We sell survey equipment to mapping, inspection and power-line crews, and they want an aircraft that one person can carry to site. We need a folding quadcopter with a stabilised gimbal camera.

1. Volume: 20,000 a year.
2. Factory cost: below 2,600 euros complete, with camera and batteries.
3. Mass: no more than 8 kg ready to fly with its camera.
4. Lift: 2.7 kg above the empty aircraft, with twice the loaded weight as peak thrust. The camera mount carries up to 0.96 kg.
5. Flight time: 0.9 hours in still air without payload.
6. A battery fault in flight must still allow a landing. Batteries change without tools.
7. Arms fold and lock by hand. Folded, with camera and propellers off, it measures no more than 480 mm in any direction.
8. The camera looks from straight down to 25 degrees up, pans 270 degrees and rolls 45 degrees each way. It must not touch level ground at any tilt.
9. Payloads use our present twist-lock connector: a 44 mm socket, 8 mm deep, and a 51 mm ring, 6 mm high; 13 contacts, 13.6 V, 4 A.
10. Satellite positioning to centimetres, with heading at standstill. It must sense obstacles on all six sides.
11. Outdoor use from -20 to 50 °C, sealed to IP55.
12. It flies from our existing hand controller, on 2.4 and 5.8 GHz.

We are a mid-sized drone maker. Our own plant and regional suppliers cover machining, sheet metal, plastics, rubber, composites, casting, forging, printing, springs, extrusions, electronics and finishing. Motors, cells, optics and standard hardware can be bought in.

## Design

**What the brief means in newtons and watts**

1. *Thrust.* I allow 6.47 kg for the aircraft without camera. With 2.7 kg on top it weighs 9.17 × 9.81 = 90 N. Twice that over four rotors is 45 N each, which is the load case for arms, hinges and hubs.

2. *Propellers of 533 mm.* Ideal hover power at 6.47 kg is 63.5^1.5 / √(2 × 1.225 × 0.89 m²) = 343 W. At 60% overall efficiency that is about 570 W. A 457 mm propeller would need 570 × 533/457 = 665 W and miss the flight time. The front and rear rotors on each side stand 602 mm apart, so 610 mm propellers would overlap.

3. *Direct-drive motors.* At 45 N a rotor takes about 408 W of ideal power, or 583 W at 70% blade efficiency. At 5,000 rpm (524 rad/s) that is 1.1 N m. The 60 mm outrunner gives 0.8 N m continuously and 1.5 N m at peak. It needs no reducer.

**Two batteries**

4. One large pack would be simpler, but its failure drops the aircraft. Two packs in parallel each hold twelve cells: 44.76 V × 6.6 Ah = 295 Wh. Cells of 5.88 Ah would leave 526 - 0.9 × 570 = 13 Wh after 0.9 h, some 80 seconds of hover. Larger cells would need larger cases and bays and more thrust, so I take denser ones of the same size and 99 g, at 249 Wh/kg and a higher price. One pack alone supplies 24.5 A at full take-off mass and 40 A for seconds, to which the aircraft then holds itself. Its fuse is 50 A: one of 30 A could open at the 4 × 16 / 2 = 32 A that each pack gives at peak thrust, and drop the aircraft.

5. The packs slide forward onto contacts on either side of a thin spine. Both are the same pack; the left one lies upside down, so one set of moulds serves. Rails off the pack's middle refuse one that is the wrong way up. A spring-loaded toggle across both locks them by a quarter turn.

**Body: keel, spine and deck**

6. The keel carries arms and legs, the spine separates the packs, and the deck holds the flight electronics. A laid-up carbon body would be lighter, but hand lay-up at 20,000 a year does not suit the cost aim. The keel is moulded in PA6-GF30 with 2.5 mm walls. The belly cover closes it to a torsion box: fourteen frame bosses seat in the cover and carry shear.

7. Each arm socket is moulded open downward and closed by a welded cap. No mould slide has to draw along the arm, and roof and floor both carry its moment.

**Arms that fold past each other**

8. The arms are carbon tubes, 25 × 23 mm. Bending at the knuckle is 45 × 272 / 435 mm³ = 28 MPa. Aluminium of the same size would add about 85 g over four arms.

9. If all hinge pins stood upright, front and rear arms would fold into the same space. The rear pins lean 17°, so the rear rotors end about 286 × sin 110° × sin 17° = 79 mm lower.

10. Two 5 mm pins per hinge hold ears whose middles are 16 mm apart. Without help from the collar each takes 45 × 314 / 16 = 883 N, and bends where it enters the root: 883 × 2.4 / 12.3 mm³ = 172 MPa. Annealed 303 steel yields at about 205 MPa; fatigue is to be tested, as the pin's grooves start there. A ribbed collar slides over the joint and locks by a quarter turn. Its four lands press the two halves together, and a magnet and Hall sensor report the lock.

**Propellers below, antennas above**

11. With propellers on top, nothing could stand on the pods. Hanging the motors leaves the pod tops free, and the rear pair carries two satellite antennas about 650 mm apart for heading.

12. Each blade pulls about 0.025 kg × 0.12 m × 524² = 825 N at 5,000 rpm. Its 6 mm steel bush is held in the hub above and a 2 mm aluminium plate below, in double shear.

**Camera and ground**

13. The lens's far edge sweeps √(72² + 27.5²) = 77 mm about a tilt axis 94 mm above ground, which leaves 17 mm. Longer legs would give more, but add height and mass.

14. A geared gimbal has backlash, so all three axes are direct drive, 0.1 N m rated and 0.2 N m peak. The 180 g lens alone would load tilt with 0.18 × 9.81 × 0.047 = 0.08 N m. A steel plate in the camera's back offsets it, and a brass weight opposite the tilt motor balances roll. A slip ring carries the pan wiring. Four silicone dampers isolate the mount; two wire loops catch it if rubber tears.

15. In a landing at three times weight each leg takes 135 N, 130 mm outboard of the keel. The sockets bear on the keel's side 22.5 mm above two tie rods, which share 135 × 130 / 22.5 = 780 N, so the keel's plastic is not pulled apart.

**Rain, heat and wires**

16. The body's main covers close on 2 mm foam squeezed to 1.35 mm; the upper, lower and front lenses have O-rings, and the side and rear ones sit in sealant. A finned tray cools the processor and drains its air duct below the deck. The motors stay open and drain, with varnished controllers.

17. Each arm carries an AWG16 supply pair (5.5 A at full-mass hover), a twisted bus pair, a throttle wire and coax. They cross the hinge with slack, gripped by rubber bungs. The power board fuses each arm at 25 A and makes 13.6, 12 and 5 V. At peak thrust an arm draws 16 A, which could open a 12 A fuse and drop the aircraft; the AWG16 wires take it for seconds. The arms' plugs are rated 30 A, the packs' 60 A.

**How it is made**

- Frame, covers, battery cases, pods and blades: injection moulded, with 0.6 to 1° draft on most walls.
- Hinge roots and knuckles, motor bases and bells, propeller hubs, leg sockets and gimbal links: die-cast A380. Only bores, seats and threads are cut. Milling them from solid would work against the cost aim.
- Motor shafts and gimbal hubs: turned. Pivot bushes and toggle shaft: cold-headed. Hub plates and stereo brackets: stamped.
- Gaskets and cell pads: die-cut foam. Dampers, bungs, port and card covers: moulded silicone.
- Bought: tubes, motors' active parts, bearings, cells, lens, sensors, connectors, fan, hand controller.

**Order of assembly**

1. Weld the caps into the frame; fit spine, keel boards, tie rods and leg sockets.
2. Build and wire pods and arms on the bench; screw in the hinge roots and pin on the arms.
3. Fit upper shell, contacts, sensors and flight board; close nose, cooler and top.
4. Hang the gimbal mount on the belly cover and close the keel; add tail cover and legs.
5. Build the gimbal, then twist it on.
6. Fit balanced propellers, batteries and their lock.

For service, a propeller comes off with two screws, a leg by its winged collar and the camera by its twist lock. The sealant peels.

**Check against the brief**

- Volume: not shown yet. Moulds, dies and bought stock suit 20,000, but cavities and cycle times must be worked out, for 160,000 blades a year among others.
- Cost: not costed. The moulded body, cast links, like packs and stock tubes serve it, but a priced parts list with assembly time must show less than 2,600 euros before release.
- Mass: met as drawn, 7.27 kg with camera against 8 kg.
- Lift: 4 × 45 = 180 N against 90 N by calculation; to be tested. The peak lasts seconds only, since its 1.1 N m is above the motors' continuous 0.8 N m. The fuses are rated above it: 25 A against 16 A in each arm, and 50 A against 32 A in each pack, or 40 A in a pack left alone. The mount's 0.96 kg is to be tested too.
- Flight time: met on paper, to be tested. The packs hold 2 × 295 = 590 Wh; after 0.9 h, 590 - 0.9 × 570 = 77 Wh remain, some 8 minutes of hover to land with. The 60% efficiency is an estimate and must cover the electronics too; below 343 × 0.9 / 590 = 52% the time is missed. Should a pack fail after 0.9 h, the other's 38 Wh still give 4 minutes. With the same reserve, the camera's weight alone cuts the flight to about 0.76 h.
- One battery lost: hovering at full mass to land takes 24.5 A, against the cells' continuous 4 × 6.6 = 26.4 A. So thin a margin on an estimated draw is to be tested; if it fails, the cells need a higher current rating. The aircraft cannot continue its mission on one pack.
- Battery change: met, without tools.
- Folding: met, about 420 × 415 × 420 mm against 480 mm, with camera and propellers off. Left on, the blades reach well beyond this.
- Camera angles: met, -120 to +30° tilt, 320° pan and 55° roll each way, against -90 to +25°, 270° and 45°.
- Ground: met on level ground, by 17 mm. Longer grass can touch a lens that points down, so the flight software must level the camera before landing.
- Connector: met in size, with a 44 × 8 mm socket, a 51 × 6 mm ring and 13 contacts. The 4 A is to be tested: four contacts a pole carry 1 A each, and the converter's 4 A fuse is on its 44.8 V side, where full load draws only some 1.4 A.
- Positioning: two receivers and antennas fitted; accuracy to be tested.
- Obstacles: twelve cameras and six rangefinders cover six sides; range to be tested.
- IP55 and temperature: to be tested. Open motors rely on varnish and drains; pack heaters serve the cold end. For 50 °C, the temperatures of cells, motors and processor must be worked out.
- Hand controller: both bands are fitted; pairing to be tested.

design.py (build123d, millimetres) builds the pieces and their assembly, and ends with product, the parts list, where each made piece names the folder of its shop programs. Its other words: bodies: what moves as one, the first standing still; joins: how the copies of a body hold; joints: a tree, each at 0 in the pose drawn; stops: copies that meet at the end of a range; followers: pushed along until they touch; springs: their two ends; order: each copy with the way it comes from, and how far; show: about six seconds of the product at work; beside: lies by the product; carries: the load of its use; yearly: how many are made in a year; spec: the ratings, loads, sizes and flows of such a product; drives: what moves each axis; tools: tool points with their payload; balances: it walks, flies, swims or balances; harnesses: wires and cables with their ends, holds and runs, cut to length. Part 1 of 6:

FILE: design.py
"""Folding industrial survey quadcopter with a three-axis gimbal camera. X is the aircraft's right, Y forward, Z up."""
import functools
import math

from build123d import *


YEARLY = 20000
DRAFT, LEAST_DRAFT, SHUT_OFF = 1.0, 0.6, 3.0  # the last where a mould's steel shuts on steel
WALL = 1.8  # covers and shells
RIB_ROOT = 0.6  # radius at the foot of ribs and bosses; walls meet in a radius of half their thickness or more
LEAD_IN, LEAD_IN_ANGLE, LEAD_IN_WALL = 1.5, 20, 1.6  # the cone through which an O-ring enters its bore (ISO 3601-2)
PILOT, CLEAR, BOSS, HEAD_ROOM = 1.8, 2.6, 4.8, 4.8  # 2.2 mm thread-forming screws
GASKET_GAP, FOAM_THICK, GASKET_WIDTH, SEAL_WASHER = 1.35, 2, 3.1, 0.5  # self-adhesive closed-cell foam, squeezed by a third
# Bearings have C3 play. Outer rings are pressed in; inner rings slide on, and retaining compound cures under a 20 N preload
BEARING_PRESS, RACE_PLAY, RING_GROOVE, RING_THICK = 0.008, 0.02, 0.6, 0.5

# Arms: place of the hinge, heading, length to the rotor, slant of the hinge pin, fold angle
ARM_Z = 270
FRONT_ARM = dict(x=89, y=132, heading=31, length=314, slant=0, fold=108)
REAR_ARM = dict(x=78, y=-135, heading=-35, length=286, slant=17, fold=110)
TUBE_D, TUBE_BORE = 25, 23
MOUTH, PLUG_END, PLUG, PLUG_R = -15, -35, 27, 6  # the root's plug, along the arm from the hinge
ROOT_SCREWS = [(-21, -5.5), (-21, 5.5), (-29.5, 0)]
HEAD, HEAD_R, EAR_GAP, KNUCKLE_EAR, EAR_R = 31, 10, 10.4, (5.8, 10.2), 6.4
PIN_OFFSET, PIN_D, PIN_LENGTH, BUSH_D, BUSH_LENGTH = 8, 5, 10, 6, 4  # each pin takes 880 N at 45 N of thrust
SEAT_START, SEAT_END, SEAT_R, SEAT_TAPER, TONGUE_FLAT = 8, 30, 15, 1.5, 10.6
LOCK_FLANGE, LUG, LUG_WIDTH, LUG_R = (31.25, 34.25), (34.25, 38), 6, 14.6  # bayonet
TUBE_START, SPIGOT_LENGTH, GLUE_GAP = 42, 32, 0.1
COLLAR_START, COLLAR_END, COLLAR_D, COLLAR_RIBS, COLLAR_TURN, COLLAR_SLIDE = 8.3, 47, 36, 12, 90, 26
LAND_ANGLES, LAND_GRIP, COLLAR_DETENT = (16, 29), 0.04, 0.2  # the collar's lands, and the ridges that its lugs click over
LOCK_MAGNET_R, LOCK_MAGNET, LOCK_SENSOR_X = 17.7, 3, 4.2

# Motor pods, from where the arm's axis meets the motor's; Z up
POD_CANT, POD_LEAN, MOTOR_MIDDLE = 3, 4, -45
POD_HALF, POD_OUTER, CLAMP_END, TUBE_END, CLAMP_R = 15.5, 28.5, -39, -10, 14.8
CLAMP_SCREWS = [(x, y) for x in (-33, -17) for y in (-15.8, 15.8)]
CLAMP_SEAT, CLAMP_BOSS, CLAMP_SLIT = 3.2, 7.4, 0.4
PEG_X, PEG_D = -20, 4  # sets the pod's cant on its tube
MOTOR_SCREWS = [(x, y) for x in (-7, 7) for y in (-20.5, 20.5)]
LUG_HEIGHT, LAMP_WIDTH, LAMP_BOTTOM, LAMP_TOP, LAMP_DEPTH = 2.5, 13, -21, 10, 4.5
FRONT_MAST_TOP, REAR_MAST_TOP, CAP_X, CAP_TOP, CAP_FLANGE_D, DISH = 86, 25, 16, 67, 54, 2
DISH_SCREWS = [(CAP_X, -9.5), (CAP_X, 9.5)]
ANTENNA_BOTTOM, FRONT_ANTENNA_TOP, REAR_ANTENNA_TOP = -20, 78, 21

# Motors and propellers, same origin, along the motor's axis
MOTOR_D, MOTOR_TOP, BASE_RIM, BELL_TOP, BELL_BOTTOM = 68, -30, -40, -40.6, -59
BEARING_TOPS, BEARING_D, BEARING_WIDTH, SHAFT_D, STATOR_BORE = (-33, -46), 15, 5, 6, 20
STATOR_D, STATOR_TOP, STACK, SLOTS, MAGNETS, RING_D, RING_WALL = 60, -42, 9, 24, 28, 65.6, 1.4
BEARING_BOTTOM, BORE_RING = BEARING_TOPS[1] - BEARING_WIDTH, (15.7, 13.4)
TUBE_BOTTOM = BEARING_BOTTOM - 2
ESC_Z, ESC_SCREWS, PHASE_X, PHASE_PITCH = -27.5, [(-19, -9.5), (20, 8.6)], -19, 4.4
HUB_SCREWS, HUB_THICK, HUB_SPIGOT = [(0, -10), (0, 10)], 4.6, 10
DOG_D, DOG_HEIGHT, SHAFT_PILOT = 5.6, 2.4, 4  # the bell's two dogs drive the hub, and the ground shaft centres it
PIVOT_HEAD, PIVOT_PILOT, PIVOT_PRESS = (8, 1), (4.5, 1.8), 0.03  # diameter and length of each end
PIVOT_R, PIVOT_D, BLADE_BOSS, BLADE_ROOT, BLADE_WASHER, HUB_PLATE = 22, 6, 15.6, 4.4, 0.5, 2
WAVE_HEIGHT = 0.6
HUB_GAP = BLADE_ROOT + 2 * BLADE_WASHER + WAVE_HEIGHT
BLADE_Z = BELL_BOTTOM - HUB_THICK - BLADE_WASHER - BLADE_ROOT / 2
GAP_FLOOR = BLADE_ROOT / 2 + BLADE_WASHER - HUB_GAP  # from the blade's middle
# Blade sections: distance from the pivot, leading edge, trailing edge, thickness, pitch angle, height of the leading edge
BLADE_ROWS = [(5, 5.5, -5.5, 3.8, 0, 0), (12, 7, -7.5, 3.8, 1, 0), (20, 9.5, -13, 3.8, 9, 1.2), (30, 13, -25, 3.7, 17, 3.2), (42, 15, -35, 3.6, 20, 4.6),
              (58, 15, -36, 3.4, 20, 5.4), (85, 14, -32, 3.1, 18.5, 5.8), (120, 13, -26, 2.8, 16, 5.6), (160, 11, -20, 2.4, 12.5, 5.0),
              (200, 8.5, -15, 2.0, 10.5, 4.4), (228, 6, -12, 1.7, 9, 4.0), (240, 3, -11, 1.4, 8.5, 3.6), (244.5, -1, -10, 1.2, 8.5, 3.0)]

# Centre frame and belly
FRAME_TOP, FRAME_BOTTOM, FRAME_HALF, FRAME_FRONT, FRAME_REAR, FRAME_WALL, HORN_HALF = 287, 253, 58, 135, -127, 2.5, 17
BELLY_TOP, BELLY_BOTTOM = FRAME_BOTTOM - GASKET_GAP, 245
# The belly closes the keel to a torsion box: each screw draws a spigot of the frame's wall into a seat of the cover
BELLY_SCREW_X, BELLY_SEAT, BELLY_SPIGOT = 50.8, BELLY_BOTTOM + 4, 1.5
FLANK_SCREWS = [(s * BELLY_SCREW_X, y) for s in (-1, 1) for y in (66, 34, 0, -42, -86)]
END_SCREWS = [(s * x, y) for s in (-1, 1) for x, y in ((31, 127.8), (30, -119.8))]
BELLY_SCREWS = FLANK_SCREWS + END_SCREWS
CABLE_WINDOW = (44, 36, 74)  # width, length, middle
KEEL_BOARD_Z = 279
POWER_Y, POWER_SIZE, POWER_HOLES = -4, (88, 72), [(x, y) for x in (-40, 40) for y in (-14, 14)]
RADIO_Y, RADIO_SIZE, RADIO_HOLES = -92, (56, 40), [(-24.5, 16.5), (24.5, -16.5)]
TAIL_Z, TAIL_HALF, TAIL_SCREW_X, TAIL_SCREW_RISE = 267, 8, 20, 1.8
VENT_HOLE, VENT_D, VENT_THICK, VENT_NOTCH = 6, 11, 0.3, (6, 1.5)  # the sealed body and its barometers breathe through a mesh under the tail cover

# Upper shell, nose and top cover
DECK_BOTTOM, DECK_RIM, DECK_TOP, DECK_HALF, DECK_REAR = 381, 403, 412, 66.5, -125
BULKHEAD, BULKHEAD_LEAN, NOSE_SEAM, NOSE_FOOT = 37, 0.7, 100, FRAME_TOP + GASKET_GAP
SENSOR_Z, SIDE_SENSOR_Y, SIDE_BASE, STEREO_BASE, TOF_HALF = 394, 3, 120, 98, 6
TOP_SENSOR_Y, BOTTOM_SENSOR_Y, LAMP_X, SENSOR_SCREW_X = -95, -60, 25, 37
LENS_D, MODULE_HEIGHT, SENSOR_BOARD = 8, 12, 1.2
FRONT_SENSOR_Y, FRONT_SENSOR_Z, FRONT_TOF_X, PILOT_CAMERA_D = 114, 384, -21, 20
LENS_BORE, PILOT_BORE = LENS_D + 0.3, PILOT_CAMERA_D + 0.3
LENS_COLLAR = LENS_BORE + 2 * LEAD_IN_WALL
FRONT_BOARD_SCREWS = [(x, FRONT_SENSOR_Z) for x in (-33, 33)]
NOSE_SCREWS = [(-57.6, 371), (57.6, 371), (-40, 324), (40, 324)]
SHELL_SCREWS = [(x, y) for x in (-44, 44) for y in (62, 84)]
COVER_SCREWS = [(s * x, y) for s in (-1, 1) for x, y in ((59.5, 96.5), (59.5, 36), (59.5, -28), (59.5, -79))]
BEACON_Y, BUTTON_Y, PORT_X, PORT_Y, OUTLET_Y, LOWER_BEACON_Y = -16, -60, 44, 6, -51, -4
FLIGHT_Z, FLIGHT_Y, FLIGHT_SIZE = 386, -12, (96, 140)
FLIGHT_SCREWS = [(x, y) for x in (-28, 28) for y in (-66, 24)]
DUCT_FLOOR, DUCT_HALF, FAN_Y, FAN, FAN_HOLES, PROCESSOR_Y = 395, 34, 72, 40, 32, 12
DRAINS, DRAIN_D = [(-46.5, -69), (46.5, -69)], 3.4  # rain leaves the air duct under the deck
IMU_Y, IMU = 114, (40, 24, 18)

# Spine, batteries and their lock
SPINE_HALF, SPINE_REAR, BAY_Z = 6, -117.8, (FRAME_TOP + DECK_BOTTOM) / 2
SPINE_SCREWS = (-106, -45, 22)
LOCK_SCREW_Z, LOCK_PLATE, LOCK_SHAFT_D, TOGGLE_WIDTH, TOGGLE_LENGTH, TOGGLE_GRIP = 21, 4.2, 5, 8, 54, (42, 12, 33)
PACK, PACK_X, PACK_Y, PACK_WALL, PACK_CHAMFER = (68, 154, 90), 40.6, -44.6, 1.5, 7
RAIL_X, RAIL_WIDTH, RAIL_HEIGHT, RUNNER_X = 20, 3, 4, 48  # rails off the pack's middle refuse one that is upside down
CONTACT_X, CONTACT_SCREW_Z = 29, 19
CELL, CELLS, CELL_Y, CELL_X, PACK_BOARD_Y = (59, 130, 6.1), 12, -7, -1.5, 64
CELL_PAD = 7  # squeezed to 4.9; the two pads leave the cells room to swell by 8%

# Legs: origin at the socket's mouth, Z up the strut
SKID_X, SKID_Z, SKID_D, SKID_HALF, FOOT_LENGTH = 188, 11, 14, 166, 26
LEG_SPLAY, LEG_LENGTH, TEE_NECK, LEG_THREAD, FERRULE_FLANGE = 24.5, 251, 34, 30, 3
LEG_SCREWS, TIE_SCREWS = ([(y, z) for y in (-20, 20)] for z in (277, 258.5))
LEG_FLANGE, TIE_D, TIE_LENGTH, TIE_THREAD = 3.5, 5, 90, 12  # two rods across the keel keep the legs from spreading

# Gimbal mount and gimbal
GIMBAL_Y, PLATE_Z, PLATE_THICK, PLATE_FLAT = 135, 225, 3.5, 36
DAMPER_X, DAMPER_Y, DAMPER_SLANT, DAMPER_LENGTH, DAMPER_NECK, EYE_THICK = 57, 51, 33, 15, 7, 2.9
BRACKET_SCREWS, REAR_BRACKET_SCREWS = [(-16, 274), (16, 274)], [(-26, 96), (26, 96)]
SOCKET_D, SOCKET_HEIGHT, RING_HEIGHT, SOCKET_SCREW_R = 44, 8, 6, 17
PAN_Z, PAN_DROP, ROLL_BACK, TILT_AHEAD, CAMERA_HALF = 177, 83, 69, 10, 41  # the lens clears the ground by 17 mm at any tilt
PAN_POSE, TILT_POSE = -3, 5
PAN_RANGE, ROLL_RANGE, TILT_RANGE, OVERTRAVEL = 320, 55, (-120, 30), 3  # the hard stops of roll and tilt lie just past their ranges
STOP_GAP, STOP_LUG, STOP_ANGLE, STOP_RING_D = 3.1, 1.4, 15, 41.5  # a floating ring ends the pan at 330 degrees each way
JOINT_D, JOINT_LENGTH, CUP_FLOOR, DEEP_CUP, SHALLOW_CUP, CUP_TAIL, STRUT_HALF = 38, 20, 2, 14, 10, 28, 9.5
ROTOR_SCREW_R, HOUSING_SCREW_R, DRIVE_BOARD_Z, HOLLOW_SHAFT = 11, 13.5, 3.6, (10, 7)
CAMERA_SIZE, CAMERA_SEAM, CAMERA_FRONT, CAMERA_BACK, LENS_LENGTH = (80, 80), -46, 22, -56, 50
CAMERA_BOARD_Y, CAMERA_BOARD_SCREWS = 8, [(x, z) for x in (-24, 24) for z in (-22, 22)]
CAMERA_SCREWS, LENS_SCREW_R = [(x, z) for x in (-19, 19) for z in (-35.5, 35.5)], 23.5

CONTROLLER_AT, CONTROLLER_TURN, CONTROLLER_TILT, STICK = (-20, -468, 61), 94, 12, (107, 28)

CUT, ASIDE = Mode.SUBTRACT, Mode.PRIVATE
SIDES = (-1, 1)
UP, DOWN, FORWARD = [0, 0, 1], [0, 0, -1], [0, 1, 0]


# ---------------------------------------------------------------- sketches and features
def tan(degrees):
    return math.tan(math.radians(degrees))


def polar(radius, degrees):
    return radius * math.cos(math.radians(degrees)), radius * math.sin(math.radians(degrees))


def circle_of(radius, count, start=0):
    return [polar(radius, start + 360 * k / count) for k in range(count)]


def outline(*corners):
    """A closed sketch through corners (u, v) or (u, v, radius)."""
    with BuildSketch(mode=ASIDE) as sketch:
        Polygon(*[c[:2] for c in corners], align=None)
        for u, v, *radius in corners:
            if radius and radius[0]:
                fillet(sketch.vertices().sort_by_distance((u, v, 0))[0], radius[0])
    return sketch.face()


def symmetric(*half):
    """A closed sketch from the corners of its right half."""
    return outline(*half, *[(-c[0], *c[1:]) for c in reversed(half)])


def slab(width, height, radius=0, at=(0, 0), turn=0):
    with BuildSketch(mode=ASIDE) as sketch:
        with Locations(at):
            RectangleRounded(width, height, radius, turn) if radius else Rectangle(width, height, turn)
    return sketch.face()


def span(u0, u1, v0, v1, radius=0):
    return slab(abs(u1 - u0), abs(v1 - v0), radius, ((u0 + u1) / 2, (v0 + v1) / 2))


def wall_rib(root, tip, width, radius=1):
    """A rib that stands out from a wall, rounded at its tip only."""
    run, half = Vector(tip) - Vector(root), width / 2
    plan = outline((0, -half), (run.length, -half, radius), (run.length, half, radius), (0, half))
    return Pos(*root) * Rot(0, 0, math.degrees(math.atan2(run.Y, run.X))) * plan


def disc(diameter, at=(0, 0)):
    return Face(Wire.make_circle(diameter / 2, Plane((*at, 0))))


def discs(diameter, places):
    return [disc(diameter, at) for at in places]


def sector(inner, outer, start, end, radius=0):
    """A piece of a ring between two angles."""
    middle = (start + end) / 2
    with BuildSketch(mode=ASIDE) as sketch:
        with BuildLine():
            for r in (inner, outer):
                ThreePointArc(polar(r, start), polar(r, middle), polar(r, end))
            for angle in (start, end):
                Line(polar(inner, angle), polar(outer, angle))
        make_face()
        if radius:
            fillet(sketch.vertices(), radius)
    face = sketch.face()
    return face if face.normal_at().Z > 0 else -face


def across(axis, level):
    """The sketch plane across an axis. Its u and v are y and z across x, x and z across y, x and y across z."""
    return {"x": Plane.YZ.offset(level), "y": Plane.XZ.offset(-level), "z": Plane.XY.offset(level)}[axis].location


def feature(solids, mode):
    if mode != ASIDE:
        add(solids, mode=mode)
    return solids[0] if len(solids) == 1 else Compound(solids)


def pad(sketches, axis, start, end, draft=DRAFT, at=Location(), mode=Mode.ADD):
    """Extrudes sketches along an axis. They have their size at the start, and narrow by the draft toward the end."""
    rise = (start - end) if axis == "y" else (end - start)
    solids = []
    for sketch in sketches if isinstance(sketches, list) else [sketches]:
        solid = extrude(sketch, abs(rise), dir=(0, 0, math.copysign(1, rise)), mode=ASIDE).solid()
        if draft:
            walls = [face for face in solid.faces() if face.bounding_box().size.Z > abs(rise) / 2]
            solid = solid.draft(walls, Plane.XY if rise > 0 else Plane.XY.reverse(), draft)
        solids.append(at * across(axis, start) * solid)
    return feature(solids, mode)


def pocket(sketches, axis, start, end, draft=DRAFT, at=Location()):
    return pad(sketches, axis, start, end, draft, at, CUT)


def blend(axis, *sections, at=Location(), mode=Mode.ADD):
    """A ruled loft through (level, sketch) sections with like edges; flat walls stay flat."""
    ends = [at * across(axis, level) * sketch for level, sketch in sections]
    rims = [[edge for edge in face.outer_wire().order_edges()] for face in ends]
    faces = [ends[0], ends[-1]]
    for low, high in zip(rims, rims[1:]):
        turns = [high[k:] + high[:k] for k in range(len(high))]
        high = min(turns, key=lambda turn: sum(((a % 0.5) - (b % 0.5)).length for a, b in zip(low, turn)))
        for a, b in zip(low, high):
            flat = a.geom_type == GeomType.LINE and (a % 0).cross(b % 0).length < 1e-9
            faces.append(Face(Wire.make_polygon([a @ 0, a @ 1, b @ 1, b @ 0])) if flat else Face.make_surface_from_curves(a, b))
    solid = Solid(Shell(faces)).fix()
    return feature([solid], mode)


def hollow(room, floor, radius):
    """Cuts a room whose walls meet its floor in a radius. floor: the way in which that lies."""
    add(room.fillet(radius, room.faces().sort_by(Axis((0, 0, 0), floor))[-1].edges()), mode=CUT)


def roots(builder):
    """The sharp inside corners that the last feature left."""
    sides = {edge: [] for edge in builder.edges(Select.LAST)}
    for face in builder.faces():
        for edge in face.edges():
            if edge in sides:
                sides[edge].append((face.normal_at(edge @ 0.5), edge % 0.5))
    turn = lambda first, second: first[0].cross(second[0]).dot(first[1])
    return builder.edges().filter_by(lambda edge: len(sides.get(edge, ())) == 2 and turn(*sides[edge]) < -0.7)


def turned(profile, axis="z", at=Location(), mode=Mode.ADD):
    """Revolves a profile of (radius, level) corners about an axis."""
    at = at * {"x": Rot(0, 90, 0), "y": Rot(-90, 0, 0), "z": Location()}[axis]
    return revolve(at * Plane.XZ.location * outline(*profile), Axis.Z.located(at), mode=mode)


def ring(outer, bore, start, end):
    """The profile of a plain ring."""
    return [(bore / 2, start), (outer / 2, start), (outer / 2, end), (bore / 2, end)]


def lead_ins(bore, places, axis, throat, way):
    """Opens O-rings' bores into cones with a rounded throat. way: toward the side from which the rings come."""
    r, length = bore / 2, LEAD_IN + 1
    for place in places:
        turned([(0, -way), (r, -way), (r, 0, 1), (r + length * tan(LEAD_IN_ANGLE), way * length), (0, way * length)], axis, Pos((across(axis, throat) * Pos(*place)).position), CUT)


PITCH = {2: 0.4, 2.5: 0.45, 3: 0.5}
POINT = 0.3  # a drill's point, in diameters


def hole(at, along, d, depth, **more):
    return dict(at=tuple(at), along=tuple(along), d=d, depth=depth, **more)


def tapped(at, along, size, thread):
    return hole(at, along, round(size - PITCH[size], 2), thread + 3 * PITCH[size], tap=size, tap_depth=thread)


def reamed(at, along, size, depth):
    return hole(at, along, size - 0.2, depth, ream=size)


def drilled(holes):
    """Cuts drilled, reamed and tapped holes; threads are plain, at the major diameter."""
    cutters = []
    for h in holes:
        r, depth = h.get("ream", h["d"]) / 2, h["depth"]
        mouth = [(h["tap"] / 2, 0), (h["tap"] / 2, h["tap_depth"]), (r, h["tap_depth"])] if "tap" in h else [(r, 0)]
        cutters.append(turned([(0, 0), *mouth, (r, depth), (0, depth + 2 * r * POINT)], at=Plane(h["at"], z_dir=h["along"]).location, mode=ASIDE))
    add(cutters, mode=CUT)


# ---------------------------------------------------------------- centre frame, belly and tail
def arm_frame(arm, side=1):
    """X runs out along the arm from its hinge."""
    return Pos(side * arm["x"], arm["y"], ARM_Z) * Rot(0, 0, 90 - side * (90 - arm["heading"]))


HORNS = [arm_frame(arm, side) for arm in (FRONT_ARM, REAR_ARM) for side in (1, -1)]


def beside_arm(arm, along, across):
    return tuple((arm_frame(arm) * Pos(along, across)).position)[:2]


def keel_plan(inset=0.0, radius=4, behind_horn=1.5):
    """The keel without its horns, drawn in from the frame's outside."""
    along, side = PLUG_END + FRAME_WALL - inset, FRAME_HALF - inset
    return symmetric((34 - inset / 5, FRAME_FRONT - inset, radius), (*beside_arm(FRONT_ARM, along, HORN_HALF - inset / 3), radius),
                     (*beside_arm(FRONT_ARM, along, inset - HORN_HALF), behind_horn), (*beside_arm(FRONT_ARM, -38.9 - inset / 4, inset - HORN_HALF), 6), (side, 86 + inset / 4, 20),
                     (side, beside_arm(REAR_ARM, along, 11.5 - inset / 3)[1], radius), (*beside_arm(REAR_ARM, along, -13 + inset / 2), radius))


def nose_plan(level, inset=0.0):
    """The nose's outline, which widens toward the deck."""
    rise = (level - FRAME_TOP) / (DECK_RIM - FRAME_TOP)
    front, half, back = 133 + 6 * rise - inset, 56.5 + 10 * rise - inset, BULKHEAD - (level - FRAME_TOP) * tan(BULKHEAD_LEAN) + inset
    return symmetric((35 + 3 * rise - inset * 0.45, front, 10 - inset), (half, 107 - inset * 0.35, 12 - inset), (half, 72, 30), (half - 9, back, 5 - inset))


def frame_holes():
    legs = [hole((s * FRAME_HALF, y, z), (-s, 0, 0), d, depth) for s in SIDES for places, d, depth in ((LEG_SCREWS, 2.4, 11), (TIE_SCREWS, 3.2, 14)) for y, z in places]
    bracket = [hole((x, FRAME_FRONT, z), (0, -1, 0), 2.4, 11) for x, z in BRACKET_SCREWS]
    tail = [hole((s * TAIL_SCREW_X, FRAME_REAR, TAIL_Z + TAIL_SCREW_RISE), (0, 1, 0), PILOT, 9) for s in SIDES]
    vent = hole((0, FRAME_REAR, TAIL_Z), (0, 1, 0), VENT_HOLE, FRAME_WALL + 2)
    sprue = hole((0, SPINE_SCREWS[1], FRAME_TOP + RAIL_HEIGHT + 0.2), (0, 0, -1), 3.4, RAIL_HEIGHT + FRAME_WALL + 1)
    return [*legs, *bracket, *tail, vent, sprue]


def horn_mouth(at, mode=CUT):
    above, below = 25 * tan(SHUT_OFF), 25 * tan(LEAST_DRAFT)
    return pad(outline((MOUTH, 0), (MOUTH - above, 25), (MOUTH + 2, 25), (MOUTH + 2, -25), (MOUTH - below, -25)), "y", -20, 20, 0, at, mode)


def horn_end(at):
    """Each horn rounds off toward its mouth."""
    turned([(0, MOUTH + 1), (18.6, MOUTH + 1), (24.4, MOUTH - 15), (24.4, MOUTH + 13), (0, MOUTH + 13)], "x", at * Rot(90, 0, 0), CUT)
    horn_mouth(at)


def root_screw_holes(at):
    pocket(discs(6.2, ROOT_SCREWS), "z", ROOT_SCREW_SEAT + 2, ROOT_SCREW_SEAT, 0, at)
    pocket(discs(3.4, ROOT_SCREWS), "z", ROOT_SCREW_SEAT, PLUG / 2 - 2, 0, at)


def keel_board_screws():
    return [(x, POWER_Y + y) for x, y in POWER_HOLES] + [(-x, RADIO_Y + y) for x, y in RADIO_HOLES]


BOTTOM_SENSOR_Z = BELLY_BOTTOM + MODULE_HEIGHT + SENSOR_BOARD
BOTTOM_SENSOR_SCREWS = [(s * SENSOR_SCREW_X, BOTTOM_SENSOR_Y) for s in SIDES]
CEILING = FRAME_TOP - FRAME_WALL
ROOT_SCREW_SEAT, HORN_CAP_HALF, HORN_CAP_SEAT, HORN_CAP_PARTING = FRAME_TOP - ARM_Z - 1.7, 14.4, -11, -12


def belly_webs(reach):
    """Ribs from the belly's screws out to the wall."""
    return ([wall_rib((x + math.copysign(reach, x), y), (x, y), 2.2, 0.8) for x, y in FLANK_SCREWS]
            + [wall_rib((x, y + math.copysign(reach, y)), (x, y), 2.2, 0.8) for x, y in END_SCREWS])


def horn_socket(at):
    """Moulded open downward, and shut by its cap"""
    half = PLUG / 2 + 0.03
    pocket(symmetric((half - 0.05, half, PLUG_R), (half + 0.35, -HORN_HALF - 3)), "x", MOUTH, PLUG_END - 7, at=at)
    pocket(symmetric((HORN_CAP_HALF - 0.01, HORN_CAP_SEAT), (HORN_CAP_HALF + 0.1, -HORN_HALF - 3)), "x", MOUTH, PLUG_END, 0, at)


def make_horn_cap():
    """Welded into a step of a horn's walls on 6 mm shear joints, so that roof and floor take the arm's moment; no slide draws along the arm"""
    with BuildPart() as cap:
        for end in (-HORN_HALF, HORN_CAP_SEAT):
            pad(span(PLUG_END, MOUTH, -HORN_CAP_HALF, HORN_CAP_HALF), "z", HORN_CAP_PARTING, end, 0.7)
        pocket(slab(PLUG, PLUG, PLUG_R), "x", MOUTH, PLUG_END - 1)
        horn_end(Location())
        root_screw_holes(Rot(180, 0, 0))
    return cap.part


def make_centre_frame(machined=True):
    past = MOUTH + 12  # the blend ahead of each rear horn is tighter, for an even wall
    plan = symmetric((34, FRAME_FRONT, 12), (*beside_arm(FRONT_ARM, PLUG_END + FRAME_WALL, HORN_HALF), 14),
                     (*beside_arm(FRONT_ARM, past, HORN_HALF), 8), (*beside_arm(FRONT_ARM, past, -HORN_HALF), 8),
                     (FRAME_HALF, beside_arm(FRONT_ARM, -46.4, -HORN_HALF)[1], 25), (FRAME_HALF, beside_arm(REAR_ARM, -36.3, HORN_HALF)[1], 9),
                     (*beside_arm(REAR_ARM, past, HORN_HALF), 8), (*beside_arm(REAR_ARM, past, -HORN_HALF), 8),
                     (beside_arm(REAR_ARM, -38.2, -HORN_HALF)[0], FRAME_REAR, 25))
    with BuildPart() as frame:
        pad(plan, "z", ARM_Z, FRAME_TOP, LEAST_DRAFT)
        fillet(frame.edges().group_by(Axis.Z)[-1], 6)
        pad(plan, "z", ARM_Z, FRAME_BOTTOM, LEAST_DRAFT)
        pad(nose_plan(FRAME_TOP), "z", FRAME_TOP - 7, FRAME_TOP)  # plinth of the nose
        for at in HORNS:
            horn_end(at)
        hollow(pad(keel_plan(FRAME_WALL, behind_horn=2), "z", FRAME_BOTTOM, CEILING, LEAST_DRAFT, mode=ASIDE), UP, 1.5)
        # Ribs that take the leg, bracket and tail screws, and ribs across the battery floor
        rib_face = TIE_LENGTH / 2 + 0.02 - (CEILING - TIE_SCREWS[0][1]) * tan(LEAST_DRAFT)
        leg_ribs = [wall_rib((s * (FRAME_HALF - 1.75), y), (s * rib_face, y), 6.3) for s in SIDES for y, _ in LEG_SCREWS]
        bracket_ribs = [wall_rib((x, FRAME_FRONT - 1.75), (x, FRAME_FRONT - 13.25), 6.2) for x, _ in BRACKET_SCREWS]
        tail_ribs = [wall_rib((s * TAIL_SCREW_X, FRAME_REAR + 1.7), (s * TAIL_SCREW_X, FRAME_REAR + 11.1), 4.6) for s in SIDES]
        for ribs, foot, radius in ((leg_ribs, FRAME_BOTTOM + 2, FRAME_WALL / 2), (bracket_ribs, ARM_Z - 1, FRAME_WALL / 2), (tail_ribs, TAIL_Z - 2, FRAME_WALL / 2),
                                   (belly_webs(5.6), FRAME_BOTTOM + 0.8, RIB_ROOT)):
            pad(ribs, "z", CEILING, foot, LEAST_DRAFT)
            fillet(roots(frame), radius)
        cross_rib = symmetric((0.75, -2.5), (0.8, 0, RIB_ROOT), (2, 0), (2, 0.5))
        pad([Pos(y, CEILING) * cross_rib for y in (-34, 0, 34, 54)], "x", -BELLY_SCREW_X - 1, BELLY_SCREW_X + 1, 0)
        for places, foot in ((BELLY_SCREWS, BELLY_SEAT), (keel_board_screws(), KEEL_BOARD_Z), (BOTTOM_SENSOR_SCREWS, BOTTOM_SENSOR_Z), (SHELL_SCREWS, CEILING - 6)):
            pad(discs(BOSS + 2 * (CEILING - foot) * tan(LEAST_DRAFT) - 0.2, places), "z", CEILING, foot, LEAST_DRAFT)
            pocket(discs(PILOT + 0.1, places), "z", foot, FRAME_TOP if places is SHELL_SCREWS else min(foot + 9, CEILING + 0.8), LEAST_DRAFT)
        for x, height in ((RAIL_X, RAIL_HEIGHT), (RUNNER_X, RAIL_HEIGHT - GROOVE_DEPTH)):  # battery rails and runners
            pad([slab(RAIL_WIDTH, 140, 1, (s * x, PACK_Y + 4)) for s in SIDES], "z", FRAME_TOP, FRAME_TOP + height)
            fillet(roots(frame), FRAME_WALL / 2)
        pocket([slab(*CABLE_WINDOW[:2], 6, (0, CABLE_WINDOW[2])), *discs(3.4, [(0, y) for y in SPINE_SCREWS[::2]])], "z", FRAME_TOP, CEILING, 0)
        for at in HORNS:
            horn_socket(at)
            root_screw_holes(at)
        if machined:
            drilled(frame_holes())
    return frame.part


def sensor_row(y):
    """Two cameras and the two eyes of a rangefinder, in a row along x."""
    return [(s * x, y) for s in SIDES for x in (STEREO_BASE / 2, TOF_HALF)]


def sensor_windows(y):
    return discs(LENS_BORE, sensor_row(y))


def rangefinder_collar():
    return slab(2 * TOF_HALF + LENS_COLLAR, LENS_COLLAR, LENS_COLLAR / 2 - 0.5)


def sensor_collars(y, wall, way):
    """Short collars inside a cover, which hold the lead-ins of the lenses' O-rings"""
    pad([Pos(0, y) * rangefinder_collar(), *discs(LENS_COLLAR, [(s * STEREO_BASE / 2, y) for s in SIDES])], "z", wall - way * 0.3, wall + way * LEAD_IN)


LAMP_HOLE, BEACON_HOLE, GROMMET_HOLE, GROMMET_AT = 13, 10, 9, (-32, 66)


def make_belly_cover():
    floor = BELLY_BOTTOM + WALL
    with BuildPart() as cover:
        blend("z", (BELLY_TOP, keel_plan(0.2)), (BELLY_TOP - 2, keel_plan(0.4)), (BELLY_BOTTOM, keel_plan(3.2)))
        hollow(blend("z", (BELLY_TOP, keel_plan(2.5)), (floor, keel_plan(4.2)), mode=ASIDE), DOWN, 1.2)
        sensor_collars(BOTTOM_SENSOR_Y, floor, 1)
        pad(discs(HEAD_ROOM + 3.4, BELLY_SCREWS), "z", floor - 0.5, BELLY_SEAT + BELLY_SPIGOT)
        pocket(discs(BOSS + 0.1, BELLY_SCREWS), "z", BELLY_SEAT + BELLY_SPIGOT, BELLY_SEAT, LEAST_DRAFT)
        pocket(discs(HEAD_ROOM, BELLY_SCREWS), "z", BELLY_BOTTOM, BELLY_BOTTOM + 2.2)
        pocket(discs(CLEAR, BELLY_SCREWS), "z", BELLY_BOTTOM, BELLY_TOP, 0)
        pad(discs(6.2, REAR_BRACKET_SCREWS), "z", floor, floor + 7.5)
        pocket(discs(2.4, REAR_BRACKET_SCREWS), "z", BELLY_BOTTOM, floor + 6, 0)
        pocket(disc(7, (0, REAR_BRACKET_SCREWS[0][1])), "z", BELLY_BOTTOM, BELLY_BOTTOM + 0.4, 10)  # clears the bracket's gate mark
        pocket([*sensor_windows(BOTTOM_SENSOR_Y), *discs(LAMP_HOLE, [(s * LAMP_X, BOTTOM_SENSOR_Y) for s in SIDES]),
                disc(BEACON_HOLE, (0, LOWER_BEACON_Y)), disc(GROMMET_HOLE, GROMMET_AT)], "z", BELLY_BOTTOM, floor, 0)
        lead_ins(LENS_BORE, sensor_row(BOTTOM_SENSOR_Y), "z", floor, 1)
    return cover.part


def foam(shape, *openings, thickness=FOAM_THICK):
    """Gaskets and pads"""
    with BuildPart() as sheet:
        pad(shape, "z", 0, thickness, 0)
        if openings:
            pocket(list(openings), "z", 0, thickness, 0)
    return sheet.part


def make_belly_gasket():
    return foam(keel_plan(0.4), keel_plan(0.8 + GASKET_WIDTH))


def tail_notch(mode=CUT):
    """In the lower rim, it lets air to the vent and water out"""
    return pad(slab(VENT_NOTCH[0], 4, 0, (0, 1 - TAIL_HALF)), "y", 0, -VENT_NOTCH[1], SHUT_OFF, mode=mode)


def make_tail_cover():
    """The blister on the keel's rear face; origin on that face."""
    face = lambda inset: symmetric((30 - 1.6 * inset, TAIL_HALF - inset, 3 - inset / 2), (22 - 0.6 * inset, inset - TAIL_HALF, 3 - inset / 2))
    screws = [(s * TAIL_SCREW_X, TAIL_SCREW_RISE) for s in SIDES]
    with BuildPart() as cover:
        blend("y", (0, face(0)), (-7.5, face(0.3)), (-9, face(1.3)))
        hollow(blend("y", (0, face(1.6)), (WALL - 9, face(2)), mode=ASIDE), (0, -1, 0), WALL / 2)
        pad([slab(10, 9.6, 3.8, (x + math.copysign(0.7, x), z + 0.6)) for x, z in screws], "y", WALL - 9, 0)
        pocket(discs(HEAD_ROOM + 0.6, screws), "y", -9, -2)
        pocket(discs(CLEAR, screws), "y", -2, 0, 0)
        tail_notch()
    return cover.part


# ---------------------------------------------------------------- upper shell, nose and top
def deck_plan(inset=0.0, front=None):
    """The deck's rim. With a front, only the part that overhangs the batteries."""
    half, r = DECK_HALF - inset, max(10 - inset, 2)
    nose = [(half - 14, front, 2), (half, front - 12, 4)] if front else [(38 - inset * 0.45, 139 - inset, r), (half, 107 - inset * 0.35, r + 2)]
    return symmetric(*nose, (half, -86, 30), (half - 7, -114 + inset * 0.6, r), (33 - inset * 0.2, DECK_REAR + inset, r + 4))


def nose_body(inset=0.0, mode=Mode.ADD):
    return blend("z", (NOSE_FOOT + inset, nose_plan(NOSE_FOOT + inset, inset)), (DECK_RIM, nose_plan(DECK_RIM, inset)), mode=mode)


DECK_FLOOR = DECK_BOTTOM + WALL
SIDE_EYES = [(SIDE_SENSOR_Y + s * y, SENSOR_Z) for y in (SIDE_BASE / 2, TOF_HALF) for s in SIDES]
REAR_CAMERAS = [(s * STEREO_BASE / 2, SENSOR_Z) for s in SIDES]
REAR_LENS_Y, REAR_SENSOR_Y, REAR_BEZEL, LUG_DEPTH, BLISTER_END = -122, -108, 17, 7, 84
TOP_SENSOR_Z = DECK_TOP - MODULE_HEIGHT - SENSOR_BOARD
TOP_SENSOR_SCREWS = [(s * SENSOR_SCREW_X, TOP_SENSOR_Y) for s in SIDES]
CONTACT_WINDOW, CONTACT_SEAT = (11, 29), BULKHEAD + WALL - (BAY_Z - FRAME_TOP) * tan(BULKHEAD_LEAN)
CONTACT_SCREWS = [(s * CONTACT_X, BAY_Z + t * CONTACT_SCREW_Z) for s in SIDES for t in SIDES]


# Each side and rear stereo pair is bonded into a steel bracket, which expands as its board does and is screwed down near its middle
SIDE_SENSOR_X, BRACKET_SHEET, BRACKET_TOP, BRACKET_LIP, BRACKET_EAR, BRACKET_HOLE = DECK_HALF - 1 - MODULE_HEIGHT, 0.6, 7.5, 3.2, (50, 9), (20, 6)
STEREO_POSTS = ([(s * (SIDE_SENSOR_X + BRACKET_HOLE[1]), SIDE_SENSOR_Y + t * BRACKET_HOLE[0]) for s in (1, -1) for t in SIDES]
                + [(t * BRACKET_HOLE[0], REAR_SENSOR_Y - BRACKET_HOLE[1]) for t in SIDES])


def bracket_web(base):
    """The right half of the bracket's web, from its lower edge to the bend."""
    end, shoulder, bend = base / 2 + 5.6, base / 2 - 1, BRACKET_TOP - 2 * BRACKET_SHEET
    return [(end, -6.5, 2), (end, bend - 0.7, 2), (shoulder, bend - 0.7), (shoulder, bend)]


def bracket_flange(base):
    """The right half of its flange, from the bend outward."""
    return [(base / 2 - 1, 2 * BRACKET_SHEET), (base / 2 - 1, BRACKET_LIP, 0.6), (BRACKET_EAR[0] / 2, BRACKET_LIP, 0.6), (BRACKET_EAR[0] / 2, BRACKET_EAR[1], 2)]


def bracket_windows(base):
    return [*discs(LENS_D + 0.1, [(s * base / 2, 0) for s in SIDES]), slab(2 * TOF_HALF + LENS_D + 1.3, LENS_D + 1.3, 1)]


def stereo_bracket(base):
    """Origin on the board's outer face, Y up."""
    sheet = BRACKET_SHEET
    with BuildPart() as bracket:
        pad(symmetric(*bracket_web(base)), "z", 0, sheet, 0)
        pad(Pos(BRACKET_TOP - 2 * sheet, 2 * sheet) * sector(sheet, 2 * sheet, -90, 0), "x", 1 - base / 2, base / 2 - 1, 0)
        pad(symmetric(*bracket_flange(base)), "y", BRACKET_TOP - sheet, BRACKET_TOP, 0)
        pocket(bracket_windows(base), "z", 0, sheet, 0)
        pocket(discs(CLEAR, [(s * BRACKET_HOLE[0], BRACKET_HOLE[1]) for s in SIDES]), "y", BRACKET_TOP - sheet, BRACKET_TOP, 0)
    return bracket.part


def make_side_stereo_bracket():
    return stereo_bracket(SIDE_BASE)


def make_rear_stereo_bracket():
    return stereo_bracket(STEREO_BASE)


def contact_windows(mode=CUT):
    return pad([slab(*CONTACT_WINDOW, 3, (s * CONTACT_X, BAY_Z)) for s in SIDES] + discs(2.4, CONTACT_SCREWS), "y", BULKHEAD - 2, CONTACT_SEAT + 1, 0, mode=mode)


def nose_blisters():
    """They run back along the flanks from the two upper screws."""
    return [slab(12, 8.6, 4.2, (x + math.copysign(1.8, x), z)) for x, z in NOSE_SCREWS[:2]]


def deck_root():
    """The radius in which the deck's underside meets the back of the nose"""
    with BuildPart(mode=ASIDE) as root:
        blend("z", *[(z, nose_plan(z, 0.05)) for z in (DECK_BOTTOM - WALL, DECK_FLOOR)])
        pad(nose_plan(DECK_BOTTOM, -WALL), "z", DECK_BOTTOM + 0.05, DECK_FLOOR, 0)
        fillet(roots(root), 1.2)
        pad(deck_plan(4.6, 80), "z", DECK_BOTTOM + 0.2, DECK_BOTTOM - WALL, 5, mode=Mode.INTERSECT)
    return root.part


def make_upper_shell():
    """The deck's tray and the rear half of the nose, in one moulding."""
    ledge = SENSOR_Z + BRACKET_TOP - BRACKET_SHEET
    with BuildPart() as shell:
        nose_body()
        blend("z", (DECK_BOTTOM, deck_plan(4.4, 80)), (DECK_BOTTOM + 4, deck_plan(0.6, 80)), (DECK_RIM, deck_plan(0.2, 80.5)))
        add(deck_root())
        pad(discs(REAR_BEZEL, REAR_CAMERAS), "y", -111, REAR_LENS_Y, 4)  # bezels
        pad(nose_blisters(), "y", NOSE_SEAM, BLISTER_END, 3)
        hollow(nose_body(WALL, ASIDE), DOWN, WALL / 2)
        tray = blend("z", (DECK_FLOOR, deck_plan(5.2, 76)), (DECK_FLOOR + 3, deck_plan(0.6 + WALL, 77)), (DECK_RIM, deck_plan(0.2 + WALL, 78)), mode=ASIDE)
        add(tray.fillet(WALL, tray.edges().filter_by(Plane.XY).filter_by_position(Axis.Z, DECK_BOTTOM, DECK_FLOOR + 4)), mode=CUT)
        split(bisect_by=Plane.XZ.offset(-NOSE_SEAM))
        # Lugs for the nose cover, bosses for the top cover and the boards
        lugs = [slab(8, 4.6, 0.5, (x + math.copysign(1.5, x), z)) if z > BAY_Z else disc(BOSS, (x, z)) for x, z in NOSE_SCREWS]
        pad(lugs, "y", NOSE_SEAM - LUG_DEPTH, NOSE_SEAM)
        pad([span(x - 1, x + 1, NOSE_FOOT + 1, z) for x, z in NOSE_SCREWS if z < BAY_Z], "y", NOSE_SEAM - LUG_DEPTH, NOSE_SEAM)
        pocket(discs(PILOT, NOSE_SCREWS), "y", NOSE_SEAM, NOSE_SEAM - LUG_DEPTH, 0)
        pad([span(s * 56.5, s * 65, DECK_RIM - 6, DECK_RIM - 0.1) for s in SIDES], "y", NOSE_SEAM - LUG_DEPTH, NOSE_SEAM)
        posts = [(x, y) for x, y in COVER_SCREWS if y < NOSE_SEAM - LUG_DEPTH]
        pad([slab(5, 1.4, 0, (x + math.copysign(3.2, x), y)) for x, y in posts], "z", DECK_FLOOR + 2.4, DECK_RIM - 3, LEAST_DRAFT)
        pad([slab(3, 1.45, 0, (x + math.copysign(2.9, x), y)) for x, y in posts], "z", DECK_FLOOR, DECK_FLOOR + 2.4, LEAST_DRAFT)
        for places, top in ((posts, DECK_RIM - 0.15), (TOP_SENSOR_SCREWS, TOP_SENSOR_Z), (FLIGHT_SCREWS, FLIGHT_Z), (STEREO_POSTS, ledge)):
            pad(discs(BOSS + 0.2, places), "z", DECK_FLOOR - 0.5, top, LEAST_DRAFT)
        for places, top in ((COVER_SCREWS, DECK_RIM), (TOP_SENSOR_SCREWS, TOP_SENSOR_Z), (STEREO_POSTS, ledge)):
            pocket(discs(PILOT, places), "z", top, top - 8, 0)
        pad(discs(BOSS, FLIGHT_SCREWS), "z", DECK_BOTTOM, DECK_BOTTOM - 1.3, 10)
        pocket(discs(PILOT, FLIGHT_SCREWS), "z", FLIGHT_Z, DECK_BOTTOM - 0.4, 0)
        pad([slab(RAIL_WIDTH, 136, 1, (s * RAIL_X, PACK_Y + 4)) for s in SIDES], "z", DECK_BOTTOM, DECK_BOTTOM - RAIL_HEIGHT + 0.3)  # battery rails
        fillet(roots(shell), WALL / 2)
        pocket(discs(3.3, [(0, y) for y in SPINE_SCREWS]) + discs(DRAIN_D, DRAINS), "z", DECK_BOTTOM, DECK_FLOOR, 0)
        pad(discs(6.4, SHELL_SCREWS), "z", NOSE_FOOT, FRAME_TOP, 5)  # these set the gasket's squeeze
        pocket([slab(*CABLE_WINDOW[:2], 6, (0, CABLE_WINDOW[2])), *discs(CLEAR, SHELL_SCREWS)], "z", FRAME_TOP, NOSE_FOOT + WALL, 0)
        contact_windows()
        pocket(sensor_windows(SENSOR_Z), "y", DECK_REAR - 1, -110, 0)
        for s in SIDES:
            pocket(discs(LENS_BORE, SIDE_EYES), "x", s * (DECK_HALF + 1), s * (DECK_HALF - 5), 0)
            pocket(discs(12, SIDE_EYES[:2]), "x", s * (DECK_HALF + 0.2), s * (DECK_HALF - 1), 45)
    return shell.part


NOSE_RIM, NOSE_SEAT = NOSE_SEAM + GASKET_GAP, NOSE_SEAM + 3
FRONT_CAMERAS = [(s * STEREO_BASE / 2, FRONT_SENSOR_Z) for s in SIDES]
FRONT_EYES = [(FRONT_TOF_X, FRONT_SENSOR_Z + s * TOF_HALF) for s in SIDES]
NOSE_FACE, FACE_THROAT = 141, 136.8


def make_nose_cover():
    barrel_end, throat = FRONT_SENSOR_Y + MODULE_HEIGHT + 3, FRONT_SENSOR_Y + MODULE_HEIGHT - WALL
    with BuildPart() as cover:
        nose_body()
        pad(discs(22, FRONT_CAMERAS), "y", NOSE_SEAM + 8, barrel_end, 8)  # camera barrels
        pad([disc(29, (0, FRONT_SENSOR_Z)), slab(13, 26, 6, (FRONT_TOF_X - 0.5, FRONT_SENSOR_Z))], "y", NOSE_FACE - 5, NOSE_FACE, 8)  # bezels
        pad(nose_blisters(), "y", NOSE_SEAM, NOSE_SEAM + 16, 2)
        pad(discs(11, NOSE_SCREWS[2:]), "y", NOSE_SEAM + 21, NOSE_SEAM + 33, 6)  # mounds round the lower screws
        blend("z", (FRAME_TOP, nose_plan(FRAME_TOP, WALL)), (DECK_RIM, nose_plan(DECK_RIM, WALL)), mode=CUT)
        split(bisect_by=Plane.XZ.offset(-NOSE_RIM), keep=Keep.BOTTOM)
        pocket(discs(18.4, FRONT_CAMERAS), "y", NOSE_SEAM + 8, throat - LEAD_IN, 8)
        # Screw wells and the posts of the sensor board reach back from the face
        wells = pad(discs(HEAD_ROOM + 3.6, NOSE_SCREWS), "y", NOSE_FACE, NOSE_RIM, LEAST_DRAFT, mode=ASIDE)
        webs = pad([slab(6, 7, 0, (x + math.copysign(4, x), z)) for x, z in NOSE_SCREWS[:2]], "y", NOSE_FACE, NOSE_RIM, LEAST_DRAFT, mode=ASIDE)
        posts = pad(discs(BOSS + 0.4, FRONT_BOARD_SCREWS), "y", NOSE_FACE, FRONT_SENSOR_Y, LEAST_DRAFT, mode=ASIDE)
        inside = nose_body(0.6, ASIDE)
        hoods = pad(discs(17.6, FRONT_CAMERAS), "y", NOSE_FACE, throat - LEAD_IN, 5, mode=ASIDE)
        add([solid & inside for solid in wells.solids() + webs.solids() + posts.solids() + hoods.solids()])
        pad(discs(5.4, NOSE_SCREWS), "y", NOSE_RIM, NOSE_SEAM, 5)
        pocket(discs(HEAD_ROOM + 0.6, NOSE_SCREWS), "y", NOSE_FACE, NOSE_SEAT, LEAST_DRAFT)
        pocket(discs(CLEAR, NOSE_SCREWS), "y", NOSE_SEAT, NOSE_SEAM, 0)
        pocket(discs(PILOT, FRONT_BOARD_SCREWS), "y", FRONT_SENSOR_Y, FRONT_SENSOR_Y + 9, 0)
        # The face leans, so collars give the O-rings of the pilot camera and the rangefinder a mouth square to their way
        pad([disc(PILOT_BORE + 2 * LEAD_IN_WALL, (0, FRONT_SENSOR_Z)), Pos(FRONT_TOF_X, FRONT_SENSOR_Z) * Rot(0, 0, 90) * rangefinder_collar()], "y", FACE_THROAT + 0.3, FACE_THROAT - LEAD_IN)
        lead_ins(PILOT_BORE, [(0, FRONT_SENSOR_Z)], "y", FACE_THROAT, -1)
        lead_ins(LENS_BORE, FRONT_EYES, "y", FACE_THROAT, -1)
        lead_ins(LENS_BORE, FRONT_CAMERAS, "y", throat, -1)
        pocket([*discs(LENS_BORE, FRONT_CAMERAS + FRONT_EYES), disc(PILOT_BORE, (0, FRONT_SENSOR_Z))], "y", NOSE_FACE, FRONT_SENSOR_Y + 1, 0)
        pocket(discs(15, FRONT_CAMERAS), "y", barrel_end + 5, barrel_end - 3, 18)  # lens hoods
        pocket(disc(25, (0, FRONT_SENSOR_Z)), "y", NOSE_FACE, NOSE_FACE - 1.5, 40)
    return cover.part


def make_nose_foot_gasket():
    return foam(nose_plan(FRAME_TOP), nose_plan(FRAME_TOP, GASKET_WIDTH + 0.3))


def make_nose_seam_gasket():
    edge = [(nose_plan(z).bounding_box().max.X, z) for z in (NOSE_FOOT, DECK_RIM)]
    return foam(outline(*edge, *[(x - GASKET_WIDTH, z) for x, z in reversed(edge)]))


COVER_RIM, COVER_CEILING, COVER_SEAT = DECK_RIM + GASKET_GAP, DECK_TOP - WALL, DECK_RIM + 1.7
BUTTON_HOLE = 11


TETHER_HOLE, PORT_TETHER, CARD_TETHER = 2.4, (-3.5, 29), (12.5, 0)


def tether(at, strap, wall):
    """A rubber cover's strap, and the barbed peg that stays in the wall"""
    r = TETHER_HOLE / 2 + 0.1
    pad(strap, "z", 0, 0.7, 5)
    turned([(0, 0), (r, 0), (r, -wall), (r + 0.5, -wall), (r - 0.4, -wall - 1.2), (0, -wall - 1.2)], at=Pos(*at))


def port_outline(inset=0.0):
    """A service port's opening; its long side faces the middle of the deck."""
    return outline((-6.5 + inset, -22 + 2 * inset, 1.5), (6.5 - inset, -15 + inset, 2), (6.5 - inset, 15 - inset, 2), (-6.5 + inset, 22 - 2 * inset, 1.5))

PORTS = [Pos(s * PORT_X, PORT_Y) * Rot(0, 0, 90 - 90 * s) for s in SIDES]
RIB_PITCH, ACCESSORY_HOLES = 7, [(x, y) for x in (-39, 39) for y in (45, 111)]


def make_top_cover():
    with BuildPart() as cover:
        blend("z", (COVER_RIM, deck_plan()), (COVER_RIM + 2.4, deck_plan(0.06)), (DECK_TOP - 1.6, deck_plan(5)), (DECK_TOP, deck_plan(9.5)))
        blend("z", (COVER_RIM, deck_plan(2)), (COVER_RIM + 1.6, deck_plan(2.2)), (COVER_CEILING - 1.4, deck_plan(6)), (COVER_CEILING, deck_plan(9.9)), mode=CUT)
        sensor_collars(TOP_SENSOR_Y, COVER_CEILING, -1)
        pad([slab(2.4, 174, 1, (k * RIB_PITCH, 9)) for k in range(-4, 5)], "z", DECK_TOP, DECK_TOP + 1, 10)  # ribs
        pad([disc(21, (0, BEACON_Y)), disc(19, (0, BUTTON_Y))], "z", DECK_TOP, DECK_TOP + 1, 10)
        pad(discs(HEAD_ROOM + 2.4, COVER_SCREWS), "z", COVER_CEILING - 1.4, DECK_RIM - 0.15)
        add([solid & blend("z", (COVER_CEILING - 1.4, deck_plan(4)), (DECK_TOP - 1, deck_plan(8)), mode=ASIDE)
             for solid in pad(discs(HEAD_ROOM + 2.4, COVER_SCREWS), "z", COVER_CEILING - 1.4, DECK_TOP, 0, mode=ASIDE).solids()])
        pocket(discs(HEAD_ROOM, COVER_SCREWS), "z", DECK_TOP, COVER_SEAT)
        pocket(discs(CLEAR, COVER_SCREWS), "z", COVER_SEAT, DECK_RIM - 1, 0)
        pad(discs(6, ACCESSORY_HOLES), "z", COVER_CEILING, COVER_CEILING - 5.5)
        pocket(discs(2.5, ACCESSORY_HOLES), "z", DECK_TOP, DECK_TOP - 6)
        grille = [slab(4, 5, 0, ((i - 3.5) * RIB_PITCH, 40 + j * 7.4)) for i in range(8) for j in range(8)]
        front_vents = [slab(26, 12, 2, (s * 17, 110)) for s in SIDES]
        outlets = [slab(13, 42, 2, (s * PORT_X, OUTLET_Y)) for s in SIDES]
        lamps = discs(LAMP_HOLE, [(s * LAMP_X, TOP_SENSOR_Y) for s in SIDES]) + [disc(BEACON_HOLE, (0, BEACON_Y)), disc(BUTTON_HOLE, (0, BUTTON_Y))]
        ports = [at * opening for at in PORTS for opening in (port_outline(), disc(TETHER_HOLE, PORT_TETHER))]
        pocket(grille + front_vents + outlets + lamps + sensor_windows(TOP_SENSOR_Y) + ports, "z", DECK_TOP + 1, COVER_CEILING, 0)
        lead_ins(LENS_BORE, sensor_row(TOP_SENSOR_Y), "z", COVER_CEILING, -1)
    return cover.part


def make_top_gasket():
    return foam(deck_plan(0.2), deck_plan(0.3 + GASKET_WIDTH))


def make_port_cover():
    """A rubber plug for a service port, with a bead that snaps in under the wall; origin on the cover's top."""
    with BuildPart() as cover:
        pad(port_outline(-1), "z", 0, 1.2, 15)
        pad(port_outline(-0.2), "z", 0, -WALL, 0)
        pad(port_outline(-0.6), "z", -WALL, -3, 35)
        pocket(port_outline(1.5), "z", -3, 0)
        pad(span(6, 15, -5, 5, 2), "z", 0, 1.1, 15)  # lift tab, over the deck's sloping edge
        tether(PORT_TETHER, span(PORT_TETHER[0] - 2.2, PORT_TETHER[0] + 2.2, 18, PORT_TETHER[1] + 2.2, 1.5), WALL)
    return cover.part


PIPE_D, PIPE_SEAT, BEACON_LED = 6, 3.2, 1.5  # a clear rod leads each beacon's light from its board into the dome
PIPE_LENGTHS = DECK_TOP + 1 + PIPE_SEAT - FLIGHT_Z - 1.6 - BEACON_LED - 0.1, KEEL_BOARD_Z - 1.6 - BEACON_LED - BELLY_BOTTOM + PIPE_SEAT - 0.1


def make_beacon_lens():
    """The cone in its crown throws the light out sideways."""
    r, seat = BEACON_HOLE / 2 - 0.05, PIPE_D / 2 + 0.03
    with BuildPart() as lens:
        turned([(seat + 0.08, -1.8), (r, -1.8), (r, 0), (8, 0), (7.8, 1.6), (6, 2), (5.2, 6.5, 3), (2.3, 6.5), (0, 4.2), (0, PIPE_SEAT), (seat, PIPE_SEAT)])
    return lens.part


def make_lamp_lens():
    r = LAMP_HOLE / 2 - 0.05
    with BuildPart() as lens:
        turned([(0, -1.4), (r, -1.4), (r, 0), (8.5, 0), (8.3, 1), (0, 1.3)])
    return lens.part


SWITCH_HEIGHT, KEY_GAP, KEY_STEM = 3.5, 0.5, 5.6


def make_power_button():
    """A rubber key that snaps into the cover; its stem reaches down to the switch. Origin on its seat."""
    r, stem, tip = BUTTON_HOLE / 2 + 0.2, KEY_STEM / 2, FLIGHT_Z + 1.6 + SWITCH_HEIGHT + KEY_GAP - DECK_TOP - 1
    with BuildPart() as button:
        turned([(0, tip), (stem - 0.3, tip), (stem, 0), (r - 1.2, 0), (r - 1.15, -4), (r - 0.3, -4), (r + 0.4, -2.8), (r, -2.8), (r, 0), (7.5, 0), (7.2, 1), (0, 1.1)])
    return button.part
